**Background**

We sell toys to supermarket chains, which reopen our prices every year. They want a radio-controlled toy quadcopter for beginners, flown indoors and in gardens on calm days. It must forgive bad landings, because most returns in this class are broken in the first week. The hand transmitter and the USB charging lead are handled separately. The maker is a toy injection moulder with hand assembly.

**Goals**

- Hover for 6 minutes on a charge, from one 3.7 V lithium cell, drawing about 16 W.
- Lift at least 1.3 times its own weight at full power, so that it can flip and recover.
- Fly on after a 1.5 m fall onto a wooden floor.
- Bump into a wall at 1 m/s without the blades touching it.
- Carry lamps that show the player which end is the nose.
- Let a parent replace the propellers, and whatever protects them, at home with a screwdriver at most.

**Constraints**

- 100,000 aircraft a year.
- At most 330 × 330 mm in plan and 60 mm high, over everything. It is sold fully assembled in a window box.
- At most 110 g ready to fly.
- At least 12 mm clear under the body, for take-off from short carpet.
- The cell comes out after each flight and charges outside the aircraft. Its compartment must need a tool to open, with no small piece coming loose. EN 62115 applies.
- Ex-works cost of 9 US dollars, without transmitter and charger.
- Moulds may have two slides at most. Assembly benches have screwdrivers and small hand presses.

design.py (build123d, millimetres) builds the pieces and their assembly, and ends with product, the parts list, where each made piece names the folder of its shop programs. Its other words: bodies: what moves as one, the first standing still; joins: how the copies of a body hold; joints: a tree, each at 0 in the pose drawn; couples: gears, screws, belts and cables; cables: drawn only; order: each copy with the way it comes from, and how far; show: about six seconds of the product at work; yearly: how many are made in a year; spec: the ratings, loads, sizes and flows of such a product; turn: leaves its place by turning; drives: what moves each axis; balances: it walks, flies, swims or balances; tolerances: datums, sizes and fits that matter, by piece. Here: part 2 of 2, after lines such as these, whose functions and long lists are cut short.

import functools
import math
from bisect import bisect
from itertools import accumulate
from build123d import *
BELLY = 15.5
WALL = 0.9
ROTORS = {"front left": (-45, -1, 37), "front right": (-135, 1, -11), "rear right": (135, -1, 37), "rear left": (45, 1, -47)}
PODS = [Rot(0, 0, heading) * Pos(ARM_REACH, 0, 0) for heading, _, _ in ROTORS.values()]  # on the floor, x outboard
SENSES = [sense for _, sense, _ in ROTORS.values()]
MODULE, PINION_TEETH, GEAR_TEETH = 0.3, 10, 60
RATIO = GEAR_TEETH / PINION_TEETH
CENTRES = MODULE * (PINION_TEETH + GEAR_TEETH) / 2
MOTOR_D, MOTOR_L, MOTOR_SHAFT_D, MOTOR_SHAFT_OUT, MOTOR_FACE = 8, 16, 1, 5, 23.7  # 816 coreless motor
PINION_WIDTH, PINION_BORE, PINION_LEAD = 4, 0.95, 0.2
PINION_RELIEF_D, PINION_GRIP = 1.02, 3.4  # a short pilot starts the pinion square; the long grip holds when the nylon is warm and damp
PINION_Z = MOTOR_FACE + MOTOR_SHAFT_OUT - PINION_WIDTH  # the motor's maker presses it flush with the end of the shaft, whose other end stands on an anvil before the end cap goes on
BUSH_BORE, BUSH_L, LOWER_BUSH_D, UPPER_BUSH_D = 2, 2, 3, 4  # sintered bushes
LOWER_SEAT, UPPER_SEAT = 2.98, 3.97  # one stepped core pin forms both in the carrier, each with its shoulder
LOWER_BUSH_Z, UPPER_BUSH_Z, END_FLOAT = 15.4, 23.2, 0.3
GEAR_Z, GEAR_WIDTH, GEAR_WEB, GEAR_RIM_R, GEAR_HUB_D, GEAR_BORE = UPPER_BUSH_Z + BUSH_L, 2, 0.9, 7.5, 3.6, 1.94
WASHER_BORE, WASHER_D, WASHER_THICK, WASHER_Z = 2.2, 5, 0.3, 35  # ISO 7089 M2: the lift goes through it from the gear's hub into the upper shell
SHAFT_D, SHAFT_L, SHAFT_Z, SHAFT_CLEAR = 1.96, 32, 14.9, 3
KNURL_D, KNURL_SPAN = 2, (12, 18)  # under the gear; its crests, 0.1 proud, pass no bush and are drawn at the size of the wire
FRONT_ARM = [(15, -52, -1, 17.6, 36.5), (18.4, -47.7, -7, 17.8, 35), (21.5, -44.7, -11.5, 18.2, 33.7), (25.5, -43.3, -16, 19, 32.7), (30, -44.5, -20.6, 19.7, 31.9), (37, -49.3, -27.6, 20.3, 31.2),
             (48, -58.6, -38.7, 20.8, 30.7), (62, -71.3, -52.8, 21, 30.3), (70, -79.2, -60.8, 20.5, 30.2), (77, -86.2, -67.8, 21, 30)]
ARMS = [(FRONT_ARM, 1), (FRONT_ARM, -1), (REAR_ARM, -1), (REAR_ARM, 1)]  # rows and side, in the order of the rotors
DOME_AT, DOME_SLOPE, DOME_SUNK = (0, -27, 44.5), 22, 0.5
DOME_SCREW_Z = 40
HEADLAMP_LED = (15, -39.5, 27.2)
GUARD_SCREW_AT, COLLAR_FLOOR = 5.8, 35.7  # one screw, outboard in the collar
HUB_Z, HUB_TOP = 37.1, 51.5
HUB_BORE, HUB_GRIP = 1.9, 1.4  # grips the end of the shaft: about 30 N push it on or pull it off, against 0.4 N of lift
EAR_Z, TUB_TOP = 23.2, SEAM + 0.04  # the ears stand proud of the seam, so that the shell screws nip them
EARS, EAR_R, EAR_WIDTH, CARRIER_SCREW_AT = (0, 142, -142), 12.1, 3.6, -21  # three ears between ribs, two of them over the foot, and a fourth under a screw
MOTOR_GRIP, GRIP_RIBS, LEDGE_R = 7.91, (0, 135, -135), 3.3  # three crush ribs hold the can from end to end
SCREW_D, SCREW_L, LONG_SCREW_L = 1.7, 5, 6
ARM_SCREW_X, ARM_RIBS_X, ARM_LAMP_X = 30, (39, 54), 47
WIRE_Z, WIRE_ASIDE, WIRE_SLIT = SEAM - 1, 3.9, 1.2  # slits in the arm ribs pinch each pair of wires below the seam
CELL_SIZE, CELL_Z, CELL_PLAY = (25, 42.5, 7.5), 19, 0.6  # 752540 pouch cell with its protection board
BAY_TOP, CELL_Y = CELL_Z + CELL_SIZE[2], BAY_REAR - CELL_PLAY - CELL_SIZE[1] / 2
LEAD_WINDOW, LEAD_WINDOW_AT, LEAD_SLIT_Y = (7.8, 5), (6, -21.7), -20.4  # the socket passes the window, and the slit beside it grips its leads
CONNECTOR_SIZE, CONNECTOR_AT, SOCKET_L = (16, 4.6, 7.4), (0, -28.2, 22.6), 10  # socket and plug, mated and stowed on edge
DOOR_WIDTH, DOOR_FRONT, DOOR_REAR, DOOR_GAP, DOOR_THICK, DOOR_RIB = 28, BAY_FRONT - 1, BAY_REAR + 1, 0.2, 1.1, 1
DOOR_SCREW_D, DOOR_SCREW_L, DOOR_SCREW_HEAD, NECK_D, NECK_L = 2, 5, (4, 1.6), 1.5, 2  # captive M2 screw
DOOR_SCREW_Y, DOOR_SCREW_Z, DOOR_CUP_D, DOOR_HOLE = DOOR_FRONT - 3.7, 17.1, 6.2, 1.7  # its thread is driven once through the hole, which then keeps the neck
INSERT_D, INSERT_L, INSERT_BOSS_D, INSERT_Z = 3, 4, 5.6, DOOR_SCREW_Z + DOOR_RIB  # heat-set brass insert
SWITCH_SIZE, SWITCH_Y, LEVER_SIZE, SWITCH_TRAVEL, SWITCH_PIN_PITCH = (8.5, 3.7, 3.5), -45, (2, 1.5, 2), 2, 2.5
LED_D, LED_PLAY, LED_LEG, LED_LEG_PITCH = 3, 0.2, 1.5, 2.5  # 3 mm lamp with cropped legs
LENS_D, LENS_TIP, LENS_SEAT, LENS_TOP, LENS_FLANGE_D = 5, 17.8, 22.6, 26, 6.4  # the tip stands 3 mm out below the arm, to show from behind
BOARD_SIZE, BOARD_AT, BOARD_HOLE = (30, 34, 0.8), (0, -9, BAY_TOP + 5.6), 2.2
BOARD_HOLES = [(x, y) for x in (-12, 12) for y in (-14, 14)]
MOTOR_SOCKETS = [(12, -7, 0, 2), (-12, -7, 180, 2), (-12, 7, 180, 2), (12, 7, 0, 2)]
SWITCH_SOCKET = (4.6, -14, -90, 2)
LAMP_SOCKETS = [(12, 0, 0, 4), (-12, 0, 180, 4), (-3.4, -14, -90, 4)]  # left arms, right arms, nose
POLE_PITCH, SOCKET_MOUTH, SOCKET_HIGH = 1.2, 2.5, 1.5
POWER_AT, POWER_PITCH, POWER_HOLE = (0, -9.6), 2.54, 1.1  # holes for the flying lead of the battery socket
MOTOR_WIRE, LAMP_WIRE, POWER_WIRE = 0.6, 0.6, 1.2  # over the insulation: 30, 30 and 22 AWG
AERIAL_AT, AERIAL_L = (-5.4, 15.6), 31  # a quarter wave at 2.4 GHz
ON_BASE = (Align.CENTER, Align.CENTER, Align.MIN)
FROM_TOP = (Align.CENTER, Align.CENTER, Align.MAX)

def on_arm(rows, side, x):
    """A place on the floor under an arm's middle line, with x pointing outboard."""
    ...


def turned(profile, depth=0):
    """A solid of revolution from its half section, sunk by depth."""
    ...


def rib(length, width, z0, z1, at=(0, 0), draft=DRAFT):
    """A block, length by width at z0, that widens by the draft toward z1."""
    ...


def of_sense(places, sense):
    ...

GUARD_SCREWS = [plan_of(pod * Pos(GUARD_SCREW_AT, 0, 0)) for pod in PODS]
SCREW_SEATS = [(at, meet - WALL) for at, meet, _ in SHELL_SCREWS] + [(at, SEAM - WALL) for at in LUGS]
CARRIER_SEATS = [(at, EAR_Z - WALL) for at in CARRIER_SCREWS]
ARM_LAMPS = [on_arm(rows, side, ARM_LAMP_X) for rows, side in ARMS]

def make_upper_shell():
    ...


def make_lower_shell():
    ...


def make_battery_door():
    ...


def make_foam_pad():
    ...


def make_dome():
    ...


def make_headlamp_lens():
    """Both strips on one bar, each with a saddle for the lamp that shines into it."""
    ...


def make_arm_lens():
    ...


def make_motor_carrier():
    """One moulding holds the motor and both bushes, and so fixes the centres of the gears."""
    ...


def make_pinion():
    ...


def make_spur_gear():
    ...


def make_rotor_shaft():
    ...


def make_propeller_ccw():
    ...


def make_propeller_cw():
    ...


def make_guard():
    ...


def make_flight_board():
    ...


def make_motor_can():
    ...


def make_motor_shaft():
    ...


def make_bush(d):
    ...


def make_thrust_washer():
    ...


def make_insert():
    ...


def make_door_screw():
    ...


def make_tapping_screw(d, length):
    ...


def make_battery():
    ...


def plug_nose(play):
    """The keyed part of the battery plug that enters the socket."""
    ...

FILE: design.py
def make_battery_socket():
    """Two poles at 2.54 mm, on a flying lead that leaves toward +x."""
    length, width, high = CONNECTOR_SIZE
    with BuildPart() as socket:
        with Locations((length / 2, 0, 0)):
            Box(SOCKET_L, width, high, align=(Align.MAX, Align.CENTER, Align.CENTER))
        add(plug_nose(0.05), mode=Mode.SUBTRACT)
        with Locations((length / 2 - SOCKET_L + 2, width / 2, 0)):
            Box(2, 2, 2, mode=Mode.SUBTRACT)  # window for the detent
    return socket.part


def make_battery_plug():
    length, width, high = CONNECTOR_SIZE
    side, detent = width / 2 - 0.75, length / 2 - SOCKET_L + 2
    with BuildPart() as plug:
        with Locations((-length / 2, 0, 0)):
            Box(length - SOCKET_L, width, high, align=(Align.MIN, Align.CENTER, Align.CENTER))  # finger grip
        add(plug_nose(0))
        with BuildSketch():
            Polygon((detent - 0.95, side), (detent + 0.95, side), (detent - 0.3, side + 0.4), (detent - 0.6, side + 0.4), align=None)  # ramped both ways, so that it pulls out by hand
        extrude(amount=0.9, both=True)
    return plug.part


def latches(poles, length):
    """The two catches in a socket's side walls."""
    return [rib(length, 0.6, SOCKET_HIGH - 0.6, SOCKET_HIGH + 0.1, (SOCKET_MOUTH - 2, side * (poles * POLE_PITCH + 0.6) / 2), draft=0) for side in (1, -1)]


def make_socket(poles):
    """A flat socket, open at the top; the leads leave toward +x."""
    with BuildPart() as socket:
        with Locations((SOCKET_MOUTH, 0, 0)):
            Box(4.5, poles * POLE_PITCH + 1.8, SOCKET_HIGH + 0.1, align=(Align.MAX, Align.CENTER, Align.MIN))
            with Locations((0, 0, 0.3)):
                Box(3.7, poles * POLE_PITCH + 0.6, 2, align=(Align.MAX, Align.CENTER, Align.MIN), mode=Mode.SUBTRACT)
        add(latches(poles, 1.2))
    return socket.part


def make_plug(poles):
    with BuildPart() as plug:
        with Locations((SOCKET_MOUTH, 0, 0.3)):
            Box(3.7, poles * POLE_PITCH + 0.6, SOCKET_HIGH - 0.3, align=(Align.MAX, Align.CENTER, Align.MIN))
        chamfer(plug.edges().filter_by(Axis.Z).group_by(Axis.X)[0][0], 0.5)  # key
        add(latches(poles, 1.3), mode=Mode.SUBTRACT)
    return plug.part


def make_led():
    with BuildPart() as led:
        add(turned([(1.9, 0, 0), (1.9, 1, 0), (LED_D / 2, 1, 0), (LED_D / 2, 5.15, 1.4)]))
        with GridLocations(0, LED_LEG_PITCH, 1, 2):
            Box(0.5, 0.5, LED_LEG, align=FROM_TOP)
    return led.part


def make_switch_body():
    length, width, high = SWITCH_SIZE
    with BuildPart() as body:
        Box(length, width, high, align=ON_BASE)
        with Locations((0, 0, high)):
            Box(LEVER_SIZE[0] + SWITCH_TRAVEL, LEVER_SIZE[1] + 0.2, 2, mode=Mode.SUBTRACT)
        with GridLocations(SWITCH_PIN_PITCH, 0, 3, 1):
            Box(0.6, 0.4, 3.2, align=FROM_TOP)
    return body.part


def make_switch_lever():
    with BuildPart() as lever:
        with Locations((-SWITCH_TRAVEL / 2, 0, SWITCH_SIZE[2] - 0.95)):
            Box(*LEVER_SIZE[:2], LEVER_SIZE[2] + 0.95, align=ON_BASE)
    return lever.part


# ---------------------------------------------------------------- where things stand
UPSIDE_DOWN = Rot(180, 0, 0)
ON_BOARD = Pos(*BOARD_AT) * Pos(0, 0, BOARD_SIZE[2])
MOTORS = [pod * Pos(-CENTRES, 0, MOTOR_FACE) for pod in PODS]
SPINDLES = [Pos(pod.position) * Rot(0, 0, angle) for pod, (_, _, angle) in zip(PODS, ROTORS.values())]
SMALL_SOCKETS, WIDE_SOCKETS = ([ON_BOARD * Pos(x, y) * Rot(0, 0, a) for x, y, a, _ in rows] for rows in (MOTOR_SOCKETS + [SWITCH_SOCKET], LAMP_SOCKETS))
CONNECTOR = Pos(*CONNECTOR_AT)
SWITCH = Pos(0, SWITCH_Y, BELLY + WALL + SWITCH_SIZE[2]) * UPSIDE_DOWN
ARM_LEDS = [place * Pos(0, 0, LENS_TOP + 1) * UPSIDE_DOWN for place in ARM_LAMPS]
NOSE_LEDS = [Pos(side * HEADLAMP_LED[0], *HEADLAMP_LED[1:]) * Rot(90, 0, 90) for side in (1, -1)]


# ---------------------------------------------------------------- wiring
def at(place, x=0, y=0, z=0):
    return (place * Pos(x, y, z)).position


def along(place, x=0, y=0, z=0):
    return at(place, x, y, z) - place.position


def arc(centre, r, *angles):
    return [(centre[0] + r * math.cos(math.radians(a)), centre[1] + r * math.sin(math.radians(a))) for a in angles]


def cable(d, colour, points, first, last):
    """A wire through points, which starts along first and ends along last."""
    ways = [Vector(first), *((c - b).normalized() + (b - a).normalized() for a, b, c in zip(points, points[1:], points[2:])), Vector(last)]
    return {"d": d, "finish": f"{colour} plastic", "through": [["frame", [round(v, 2) for v in p], [round(v, 3) for v in w.normalized()]] for p, w in zip(points, ways)]}


def pair(d, colours, socket, poles, middle, ends, last):
    """Two wires side by side, from two poles of a plug through the middle points to their ends."""
    starts = [at(socket, SOCKET_MOUTH, pole * POLE_PITCH, SOCKET_HIGH - 0.6) for pole in poles]
    line = [(starts[0] + starts[1]) / 2, *map(Vector, middle), (ends[0] + ends[1]) / 2]
    across, offsets = (starts[1] - starts[0]).normalized(), []
    for a, c in zip(line, line[2:]):
        way = (c - a).normalized()
        across = Vector(-way.Y, way.X, 0).normalized() * math.copysign(1, across.dot(Vector(-way.Y, way.X, 0))) if abs(way.Z) < 0.9 else across
        offsets.append(across * d / 2)
    ends = sorted(ends, key=across.dot)
    return [cable(d, colour, [start, *(p + o * sign for p, o in zip(line[1:], offsets)), end], along(socket, 1), last) for colour, start, end, sign in zip(colours, starts, ends, (-1, 1))]


def arm_wiring(k):
    """The leads of one motor and one arm lamp. They pass the bosses on opposite sides."""
    (rows, side), sense, pod, led = ARMS[k], SENSES[k], PODS[k], ARM_LEDS[k]
    front = rows is FRONT_ARM
    way = lambda x, aside, z=WIRE_Z: at(on_arm(rows, side, x), 0, sense * aside, z)
    motor = [(side * x, y, z) for x, y, z in ([(17.6, -18.8, 32.9), (18.4, -25, 29.9), (22.5, -31.5, 26)] if front else [(17.4, 0.8, 33.1), (17.4, 6.5, 31.6), (18, 14, 29.2), (21, 22.5, 26.2)])]
    motor += [way(x, WIRE_ASIDE) for x in (ARM_SCREW_X, ARM_RIBS_X[0], ARM_LAMP_X, ARM_RIBS_X[1])]
    # past the carrier's screw, over its rim, down beside the can and up into its rear end
    sleeve = pod * Pos(-CENTRES, 0, 0) * Rot(0, 0, -sense * math.degrees(math.atan2(WIRE_ASIDE, -CENTRES - CARRIER_SCREW_AT)))
    groove, ledge, over = -MOTOR_D / 2 - 0.33, MOTOR_FACE - MOTOR_L, TUB_TOP + 1.2
    down_the_groove = [(-11, over - 0.5), *arc((groove - 2.2, over - 2.2), 2.2, 90, 60, 30, 0), (groove, over - 5), (groove, ledge + 0.5)]
    motor += [at(sleeve, x, 0, z) for x, z in down_the_groove + arc((groove + 2.45, ledge - 1.2), 2.45, 180, 225, 270, 315, 360)]
    leads = pair(MOTOR_WIRE, ("red", "blue") if sense > 0 else ("white", "black"), SMALL_SOCKETS[k], (-0.5, 0.5), motor,
                 [at(sleeve, groove + 4.9, y, ledge + 0.4) for y in (-0.45, 0.45)], (0, 0, 1))
    lamp = [(side * x, y, z) for x, y, z in ([(18.1, -12.4, 32.2), (19.8, -17, 28.2), (25.5, -23.4, 25.2)] if front else [(17.9, -5.6, 32.2), (18.1, 1.5, 27.7), (23.5, 12.5, 25.2)])]
    lamp += [way(ARM_SCREW_X, -WIRE_ASIDE), way(ARM_RIBS_X[0], -WIRE_ASIDE, WIRE_Z + 0.6)]
    poles = (-1.5, -0.5) if (side > 0) == front else (0.5, 1.5)
    return leads + pair(LAMP_WIRE, ("yellow", "white"), WIDE_SOCKETS[side < 0], poles, lamp, [at(led, 0, y * LED_LEG_PITCH / 2, 0.3 - LED_LEG) for y in (-1, 1)], along(pod, 1))


def body_wiring():
    """Headlamps, switch, battery and aerial."""
    wires = []
    for side, led, poles, middle in ((1, NOSE_LEDS[0], (0.5, 1.5), [(-0.2, -29.3, 34), (7, -31.5, 32.5), (13.2, -33.3, 28.8)]), (-1, NOSE_LEDS[1], (-1.5, -0.5), [(-6.5, -29.6, 33.2), (-13.2, -33.3, 28.8)])):
        wires += pair(LAMP_WIRE, ("yellow", "white"), WIDE_SOCKETS[2], poles, middle, [at(led, 0, y * LED_LEG_PITCH / 2, -LED_LEG) for y in (-1, 1)], (0, -1, 0))
    wires += pair(MOTOR_WIRE, ("red", "red"), SMALL_SOCKETS[4], (-0.5, 0.5), [(4.2, -30.5, 32), (2.2, -42, 27.6)], [at(SWITCH, x, 0, -3.2) for x in (0, SWITCH_PIN_PITCH)], (0, 0, -1))
    # both battery leads lie in loops, so that socket and plug come out of the bay and are parted in the fingers
    tail, (_, y, z), bend = CONNECTOR_SIZE[0] / 2, CONNECTOR_AT, 3.2 * POWER_WIRE
    for side, colour in ((1, "red"), (-1, "black")):
        pole, aside, low = z + side * POWER_PITCH / 2, side * POWER_WIRE / 2, BELLY + WALL + 1.4
        flying = [at(Pos(*BOARD_AT) * Pos(*POWER_AT), side * POWER_PITCH / 2), Vector(aside, LEAD_SLIT_Y, BAY_TOP + 0.6)]
        flying += [Vector(x, LEAD_SLIT_Y, height) for x, height in arc((2.6, low + 4.3), 4.3 - aside, 180, 210, 240, 270)]
        loop = arc((tail, (y + LEAD_SLIT_Y) / 2), (LEAD_SLIT_Y - y) / 2, 90, 45, 0, -45, -90)
        flying += [Vector(*p, pole + (low + aside - pole) * f) for p, f in zip(loop, (0.85, 0.62, 0.33, 0.1, 0))]
        wires.append(cable(POWER_WIRE, colour, flying, (0, 0, -1), (-1, 0, 0)))
        turns = arc((-tail, CELL_Y - CELL_SIZE[1] / 2), bend, 0, -30, -60) + arc((-tail, y + bend), bend, 120, 150, 180, 210, 240, 270)
        wires.append(cable(POWER_WIRE, colour, [Vector(*p, pole) for p in turns], (0, -1, 0), (1, 0, 0)))
    foot = at(ON_BOARD, *AERIAL_AT)
    return wires + [cable(MOTOR_WIRE, "grey", [foot, foot + Vector(0.3, 4, 5), foot + Vector(0.8, AERIAL_L - 2.5, 4)], (0, 0, 1), (0, 1, -0.1))]


if __name__ == "__main__":
    carrier, guard, arm_lens, led = make_motor_carrier(), make_guard(), make_arm_lens(), make_led()
    lower_bush, upper_bush, washer = make_bush(LOWER_BUSH_D), make_bush(UPPER_BUSH_D), make_thrust_washer()
    can, motor_shaft, pinion, gear, shaft = make_motor_can(), make_motor_shaft(), make_pinion(), make_spur_gear(), make_rotor_shaft()
    propeller_cw, propeller_ccw = make_propeller_cw(), make_propeller_ccw()
    screw, long_screw = make_tapping_screw(SCREW_D, SCREW_L), make_tapping_screw(SCREW_D, LONG_SCREW_L)
    small_socket, small_plug, wide_socket, wide_plug = make_socket(2), make_plug(2), make_socket(4), make_plug(4)
    assembly = Compound(children=[
        Location() * make_lower_shell(),  # Lower shell-1
        Location() * make_upper_shell(),  # Upper shell-1
        Location() * make_dome(),  # Dome-1
        Location() * make_headlamp_lens(),  # Headlamp lens-1
        Location() * make_battery_door(),  # Battery door-1
        Pos(0, CELL_Y, BELLY + WALL) * make_foam_pad(),  # Foam pad-1
        Pos(0, CELL_Y, CELL_Z) * make_battery(),  # Battery-1
        *[pod * carrier for pod in PODS],  # Motor carrier
        *[pod * guard for pod in PODS],  # Guard
        *[Pos(*place, COLLAR_FLOOR) * long_screw for place in GUARD_SCREWS],  # Guard screw
        *[place * can for place in of_sense(MOTORS, -1)],  # Motor A can
        *[place * can for place in of_sense(MOTORS, 1)],  # Motor B can
        *[place * motor_shaft for place in of_sense(MOTORS, -1)],  # Motor A shaft
        *[place * motor_shaft for place in of_sense(MOTORS, 1)],  # Motor B shaft
        *[pod * Pos(-CENTRES, 0, PINION_Z) * pinion for pod in PODS],  # Pinion
        *[pod * Pos(0, 0, GEAR_Z) * Rot(0, 0, 180 / GEAR_TEETH) * gear for pod in PODS],  # Spur gear
        *[place * Pos(0, 0, SHAFT_Z) * shaft for place in SPINDLES],  # Rotor shaft
        *[pod * Pos(0, 0, LOWER_BUSH_Z) * lower_bush for pod in PODS],  # Lower bush
        *[pod * Pos(0, 0, UPPER_BUSH_Z) * upper_bush for pod in PODS],  # Upper bush
        *[pod * Pos(0, 0, WASHER_Z) * washer for pod in PODS],  # Thrust washer
        *[place * propeller_cw for place in of_sense(SPINDLES, -1)],  # Propeller CW
        *[place * propeller_ccw for place in of_sense(SPINDLES, 1)],  # Propeller CCW
        *[place * arm_lens for place in ARM_LAMPS],  # Arm lens
        *[place * led for place in ARM_LEDS[:2] + NOSE_LEDS],  # LED
        *[place * led for place in ARM_LEDS[2:]],  # Red LED
        Pos(*BOARD_AT) * make_flight_board(),  # Flight board-1
        *[place * small_socket for place in SMALL_SOCKETS],  # Two-pole socket
        *[place * small_plug for place in SMALL_SOCKETS],  # Two-pole plug
        *[place * wide_socket for place in WIDE_SOCKETS],  # Lamp socket
        *[place * wide_plug for place in WIDE_SOCKETS],  # Lamp plug
        CONNECTOR * make_battery_socket(),  # Battery socket-1
        CONNECTOR * make_battery_plug(),  # Battery plug-1
        SWITCH * make_switch_body(),  # Slide switch body-1
        SWITCH * make_switch_lever(),  # Slide switch lever-1
        *[Pos(*place, seat) * UPSIDE_DOWN * screw for place, seat in SCREW_SEATS],  # Shell screw
        *[Pos(*place, seat) * UPSIDE_DOWN * long_screw for place, seat in CARRIER_SEATS],  # Carrier screw
        *[ON_BOARD * Pos(*place) * screw for place in BOARD_HOLES],  # Board screw
        Pos(*DOME_AT[:2], DOME_SCREW_Z) * UPSIDE_DOWN * screw,  # Dome screw-1
        Pos(0, DOOR_SCREW_Y, DOOR_SCREW_Z) * UPSIDE_DOWN * make_door_screw(),  # Door screw-1
        Pos(0, DOOR_SCREW_Y, INSERT_Z) * UPSIDE_DOWN * make_insert(),  # Door insert-1
    ])


def copies(name, *numbers):
    return [f"{name}-{n}" for n in numbers]


def handed(cw, ccw):
    """The copy on each rotor of a piece that comes in two hands."""
    return [f"{ccw if sense > 0 else cw}-{SENSES[:k + 1].count(sense)}" for k, sense in enumerate(SENSES)]


def put(names, way=None, travel=None):
    return {"put": [names] if isinstance(names, str) else names, **({"from": way, "travel": travel} if way else {})}


UP, DOWN, FOUR = [0, 0, 1], [0, 0, -1], (1, 2, 3, 4)
CANS, MOTOR_SHAFTS, PROPELLERS = handed("Motor A can", "Motor B can"), handed("Motor A shaft", "Motor B shaft"), handed("Propeller CW", "Propeller CCW")
DRIVES = list(zip(FOUR, ROTORS, CANS, MOTOR_SHAFTS, PROPELLERS))
LAMPS = copies("LED", 1, 2) + copies("Red LED", 1, 2)  # in the arms, in the order of the rotors
ROTOR_RPM, RATED_TORQUE, PEAK_TORQUE = 6500, 0.003, 0.0042  # N m at the propeller
MOTOR = "coreless brushed DC motor 8 x 16, shaft 1, 3.7 V, 1.8 A, 50000 rpm, "
SLIDE_SWITCH = "slide switch SPDT, 8.5 x 3.7, 2 mm travel, lever 2"
SCREW, LONG_SCREW = ({"bought": f"TAPPING {SCREW_D}x{length}"} for length in (SCREW_L, LONG_SCREW_L))


def spin(*turns):
    return {f"{name} rotor": 360 * sense * n for name, sense, n in zip(ROTORS, SENSES, turns)}


product = {
    "name": "Toy RC quadcopter drone",
    "yearly": 100000,
    "pieces": {
        "Lower shell": {"folder": "lower_shell", "material": "ABS", "finish": "#15171c plastic"},
        "Upper shell": {"folder": "upper_shell", "material": "ABS", "finish": "#15171c plastic"},
        "Dome": {"folder": "dome", "material": "ABS", "finish": "#c9d0dc paint"},
        "Headlamp lens": {"folder": "headlamp_lens", "material": "PS", "finish": "#e6eaf0 plastic"},
        "Battery door": {"folder": "battery_door", "material": "ABS", "finish": "#15171c plastic"},
        "Foam pad": {"folder": "foam_pad", "material": "foam", "finish": "dark grey foam"},
        "Motor carrier": {"folder": "motor_carrier", "material": "PP-GF30", "finish": "#1b1c22 plastic"},
        "Guard": {"folder": "guard", "material": "PP", "finish": "#15171c plastic"},
        "Pinion": {"folder": "pinion", "material": "PA6", "finish": "white plastic"},
        "Spur gear": {"folder": "spur_gear", "material": "acetal (POM)", "finish": "white plastic"},
        "Rotor shaft": {"folder": "rotor_shaft", "material": "stainless steel 420", "finish": "steel"},
        "Propeller CW": {"folder": "propeller_cw", "material": "PP", "finish": "#ffa04e plastic"},
        "Propeller CCW": {"folder": "propeller_ccw", "material": "PP", "finish": "#ffa04e plastic"},
        "Arm lens": {"folder": "arm_lens", "material": "PS", "finish": "#e6eaf0 plastic"},  # milky, so that it glows all round
        "Flight board": {"folder": "flight_board", "material": "FR4", "finish": "green"},
        "Motor A can": {"bought": MOTOR + "anticlockwise, white and black leads", "material": "steel, nickel plated", "finish": "nickel", "grams": 3.4},
        "Motor A shaft": {"bought": MOTOR + "anticlockwise, white and black leads", "material": "stainless steel", "finish": "steel", "grams": 0.15},
        "Motor B can": {"bought": MOTOR + "clockwise, red and blue leads", "material": "steel, nickel plated", "finish": "nickel", "grams": 3.4},
        "Motor B shaft": {"bought": MOTOR + "clockwise, red and blue leads", "material": "stainless steel", "finish": "steel", "grams": 0.15},
        "Lower bush": {"bought": "sintered bronze bush 2 x 3 x 2, oiled", "material": "sintered bronze", "finish": "bronze", "grams": 0.05},
        "Upper bush": {"bought": "sintered bronze bush 2 x 4 x 2, oiled", "material": "sintered bronze", "finish": "bronze", "grams": 0.12},
        "Thrust washer": {"bought": "ISO7089 M2"},
        "Battery": {"bought": "lithium polymer battery 752540, 3.7 V, 0.5 Ah, 25C, with protection circuit", "material": "cell in aluminium foil", "finish": "aluminium", "grams": 13},
        "Battery socket": {"bought": "battery connector socket on a flying lead, 2 poles, 2.54 pitch, 9 A, keyed", "material": "PA6", "finish": "white plastic", "grams": 0.25},
        "Battery plug": {"bought": "battery connector plug, 2 poles, 2.54 pitch, 9 A, keyed", "material": "PA6", "finish": "red plastic", "grams": 0.2},
        "Two-pole socket": {"bought": "Molex Pico-EZmate header 78171-0002, 2 poles, 2.5 A", "material": "PA6", "finish": "white plastic", "grams": 0.03},
        "Two-pole plug": {"bought": "Molex Pico-EZmate plug 78172-0002, 2 poles, 2.5 A", "material": "PA6", "finish": "black plastic", "grams": 0.02},
        "Lamp socket": {"bought": "Molex Pico-EZmate header 78171-0004, 4 poles", "material": "PA6", "finish": "white plastic", "grams": 0.05},
        "Lamp plug": {"bought": "Molex Pico-EZmate plug 78172-0004, 4 poles", "material": "PA6", "finish": "black plastic", "grams": 0.04},
        "LED": {"bought": "LED lamp 3 mm, white, 20 mA, legs cropped", "material": "epoxy", "finish": "clear", "grams": 0.06},
        "Red LED": {"bought": "LED lamp 3 mm, red, 20 mA, legs cropped", "material": "epoxy", "finish": "red plastic", "grams": 0.06},
        "Slide switch body": {"bought": SLIDE_SWITCH, "material": "zinc steel", "finish": "zinc steel", "grams": 0.24},
        "Slide switch lever": {"bought": SLIDE_SWITCH, "material": "pom", "finish": "black plastic", "grams": 0.03},
        "Shell screw": SCREW, "Board screw": SCREW, "Dome screw": SCREW, "Guard screw": LONG_SCREW, "Carrier screw": LONG_SCREW,
        "Door screw": {"bought": f"captive pan head screw M{DOOR_SCREW_D} x {DOOR_SCREW_L}, neck {NECK_D} x {NECK_L}, cross recess", "material": "zinc steel", "finish": "zinc steel",
                       "threads": [{"male": True, "d": DOOR_SCREW_D, "pitch": 0.4, "from": [0, 0, -NECK_L], "to": [0, 0, -DOOR_SCREW_L]}]},
        "Door insert": {"bought": f"INSERT M{DOOR_SCREW_D}x{INSERT_L}"},
    },
    "bodies": {
        "frame": ["Lower shell-1", "Upper shell-1"],
        **{f"{name} rotor": [propeller, f"Rotor shaft-{n}", f"Spur gear-{n}", f"Thrust washer-{n}"] for n, name, _, _, propeller in DRIVES},
        **{f"{name} motor": [motor_shaft, f"Pinion-{n}"] for n, name, _, motor_shaft, _ in DRIVES},
        "switch lever": ["Slide switch lever-1"],
    },
    "joins": [
        *[join for n, _, can, motor_shaft, propeller in DRIVES for join in (
            [can, f"Motor carrier-{n}", "press"], [f"Pinion-{n}", motor_shaft, "press"], [f"Spur gear-{n}", f"Rotor shaft-{n}", "press"],
            [f"Lower bush-{n}", f"Motor carrier-{n}", "press"], [f"Upper bush-{n}", f"Motor carrier-{n}", "press"], [propeller, f"Rotor shaft-{n}", "press"],
            [f"Arm lens-{n}", "Lower shell-1", "glue"], [LAMPS[n - 1], f"Arm lens-{n}", "glue"])],
        *[[name, "Headlamp lens-1", "glue"] for name in copies("LED", 3, 4)],
        *[join for kind, count in (("Two-pole", len(SMALL_SOCKETS)), ("Lamp", len(WIDE_SOCKETS))) for n in range(1, count + 1) for join in (
            [f"{kind} socket-{n}", "Flight board-1", "solder"], [f"{kind} plug-{n}", f"{kind} socket-{n}", "snap"])],
        ["Battery plug-1", "Battery socket-1", "snap"],
        ["Door insert-1", "Lower shell-1", "press"],  # set hot
        ["Slide switch body-1", "Lower shell-1", "glue"],
        ["Foam pad-1", "Battery door-1", "glue"],  # self-adhesive
    ],
    "joints": [
        *[{"name": f"{name} rotor", "type": "hinge", "on": "frame", "moves": f"{name} rotor", "at": list(at(pod, z=GEAR_Z)), "axis": UP} for name, pod in zip(ROTORS, PODS)],
        *[{"name": f"{name} motor", "type": "hinge", "on": "frame", "moves": f"{name} motor", "at": list(motor.position), "axis": UP} for name, motor in zip(ROTORS, MOTORS)],
        {"name": "power switch", "type": "slide", "on": "frame", "moves": "switch lever", "at": list(SWITCH.position), "axis": [1, 0, 0], "range": [0, SWITCH_TRAVEL]},
    ],
    "couples": [{"follows": f"{name} motor", "drive": f"{name} rotor", "ratio": -RATIO, "between": [f"Pinion-{n}", f"Spur gear-{n}"]} for n, name, *_ in DRIVES],
    "drives": [{"joint": f"{name} rotor", "by": [can, motor_shaft], "rated": RATED_TORQUE, "peak": PEAK_TORQUE, "speed": 6 * ROTOR_RPM} for _, name, can, motor_shaft, _ in DRIVES],
    "balances": True,
    # Rails: VBAT, 3.7 V from the cell through the protection circuit in its pack, by 22 AWG leads, plug and flying socket, 4.3 A in hover, 7.2 A at full power, limited to 8 A;
    #   VSW, the same behind the slide switch, 0.16 A at most; 3.0 V from the regulator on VSW, 40 mA for controller, gyro and receiver.
    # Motors: each on VBAT and a logic-level low-side MOSFET with a flyback diode and a 20 milliohm shunt, by a 30 AWG pair and a 2.5 A two-pole plug; 1.8 A at full power.
    #   Blocked, a motor would draw 5.7 A: the controller reads each shunt, holds the pulse width to 2 A r.m.s., and stops all four if one stays at that limit for 0.3 s.
    # Lamps: six on VSW, each with its resistor, 20 mA at most, switched by a fifth MOSFET, by 30 AWG pairs and three four-pole plugs.
    # Sensors: gyro and accelerometer on the board (I2C), cell voltage by a divider, motor currents by the shunts; the receiver (SPI) has a wire aerial.
    # Stop: the slide switch cuts the controller, and pull-down resistors then hold all four MOSFETs off.
    "cables": [wire for k in range(len(ROTORS)) for wire in arm_wiring(k)] + body_wiring(),
    "order": [
        put("Lower shell-1"),
        put("Door insert-1", DOWN, 10),
        put(copies("Arm lens", *FOUR), UP, 15),
        put(LAMPS, UP, 15),
        put(["Slide switch body-1", "Slide switch lever-1"], UP, 25),
        *[step for n, name, can, motor_shaft, _ in DRIVES for step in (
            {"group": f"{name} motor unit", "steps": [put([can, motor_shaft]), put(f"Pinion-{n}", UP, 10)]},
            {"group": f"{name} drive", "steps": [put(f"Motor carrier-{n}"), put(f"Lower bush-{n}", UP, 15), put(f"Upper bush-{n}", UP, 10), put(f"@{name} motor unit", UP, 25)]},
            put(f"@{name} drive", UP, 35),
            {"group": f"{name} spindle", "steps": [put(f"Rotor shaft-{n}"), put(f"Spur gear-{n}", UP, 30), put(f"Thrust washer-{n}", UP, 20)]},
            put(f"@{name} spindle", UP, 20))],
        {"group": "board", "steps": [put("Flight board-1"), put(copies("Two-pole socket", *FOUR, 5) + copies("Lamp socket", 1, 2, 3), UP, 5)]},
        put("@board", UP, 20),
        put(copies("Board screw", *FOUR), UP, 10),
        {"group": "headlamps", "steps": [put("Headlamp lens-1"), put(copies("LED", 3, 4), UP, 15)]},
        put("@headlamps", UP, 15),
        put(copies("Two-pole plug", *FOUR, 5) + copies("Lamp plug", 1, 2, 3), UP, 5),
        {"group": "top", "steps": [put("Upper shell-1"), put("Dome-1", UP, 15), put("Dome screw-1", DOWN, 20)]},
        put("@top", UP, 35),
        put(copies("Shell screw", *range(1, len(SCREW_SEATS) + 1)), DOWN, 25),
        put(copies("Carrier screw", *FOUR), DOWN, 25),
        put(copies("Guard", *FOUR), UP, 20),
        put(copies("Guard screw", *FOUR), UP, 15),
        put(PROPELLERS, UP, 16),
        {"group": "connector", "steps": [put("Battery socket-1"), put("Battery plug-1", [-1, 0, 0], 10)]},
        put("@connector", DOWN, 15),
        put("Battery-1", DOWN, 15),
        {"group": "door", "steps": [put("Battery door-1"), put("Foam pad-1", UP, 5)]},
        {"put": ["@door"], "turn": {"at": [0, DOOR_REAR + DOOR_GAP, BELLY + WALL], "axis": [1, 0, 0], "angle": 9}, "path": [[0, -3, -0.47], [0, 0, -10]]},
        put("Door screw-1", DOWN, 10),
    ],
    "show": [
        {"move": {"power switch": SWITCH_TRAVEL}, "seconds": 0.5},
        {"light": True, "seconds": 0.5},
        {"move": spin(1, 1, 1, 1), "seconds": 1},  # run up
        {"move": spin(5, 5, 5, 5), "seconds": 1.5, "steady": True},  # climb
        {"move": spin(7, 7, 9, 9), "seconds": 1.2, "steady": True},  # forward: the rear pair runs faster
        {"move": spin(11, 9, 13, 11), "seconds": 1.3, "steady": True},  # yaw: one diagonal runs faster
    ],
    "tolerances": {
        "Rotor shaft": {"features": [{"at": [SHAFT_D / 2, 0, z], "size": "h7", "ra": 0.4} for z in (KNURL_SPAN[0] / 2, KNURL_SPAN[1] + 3)]},
        # the moulded press bores are held to the tight side, so that none loses its grip
        "Pinion": {"features": [{"at": [PINION_BORE / 2, 0, PINION_WIDTH - PINION_GRIP / 2], "size": [-0.045, 0.02]}]},
        "Motor carrier": {"features": [{"at": [LOWER_SEAT / 2, 0, LOWER_BUSH_Z + BUSH_L / 2], "size": [-0.06, 0.01]}, {"at": [UPPER_SEAT / 2, 0, UPPER_BUSH_Z + BUSH_L / 4], "size": [-0.06, 0.01]},
                                       {"at": [-CENTRES, 0, MOTOR_FACE - MOTOR_L / 2], "d": MOTOR_GRIP, "size": [-0.045, 0.04]}]},
        **{name: {"features": [{"at": [0, -HUB_BORE / 2, SHAFT_Z + SHAFT_L - HUB_GRIP / 2], "size": [-0.04, 0.03]}]} for name in ("Propeller CW", "Propeller CCW")},
    },
    "spec": {"grams": 85, "size": [295, 295, HUB_TOP], "volts": 3.7, "watts": 16, "run_hours": 0.1},
}
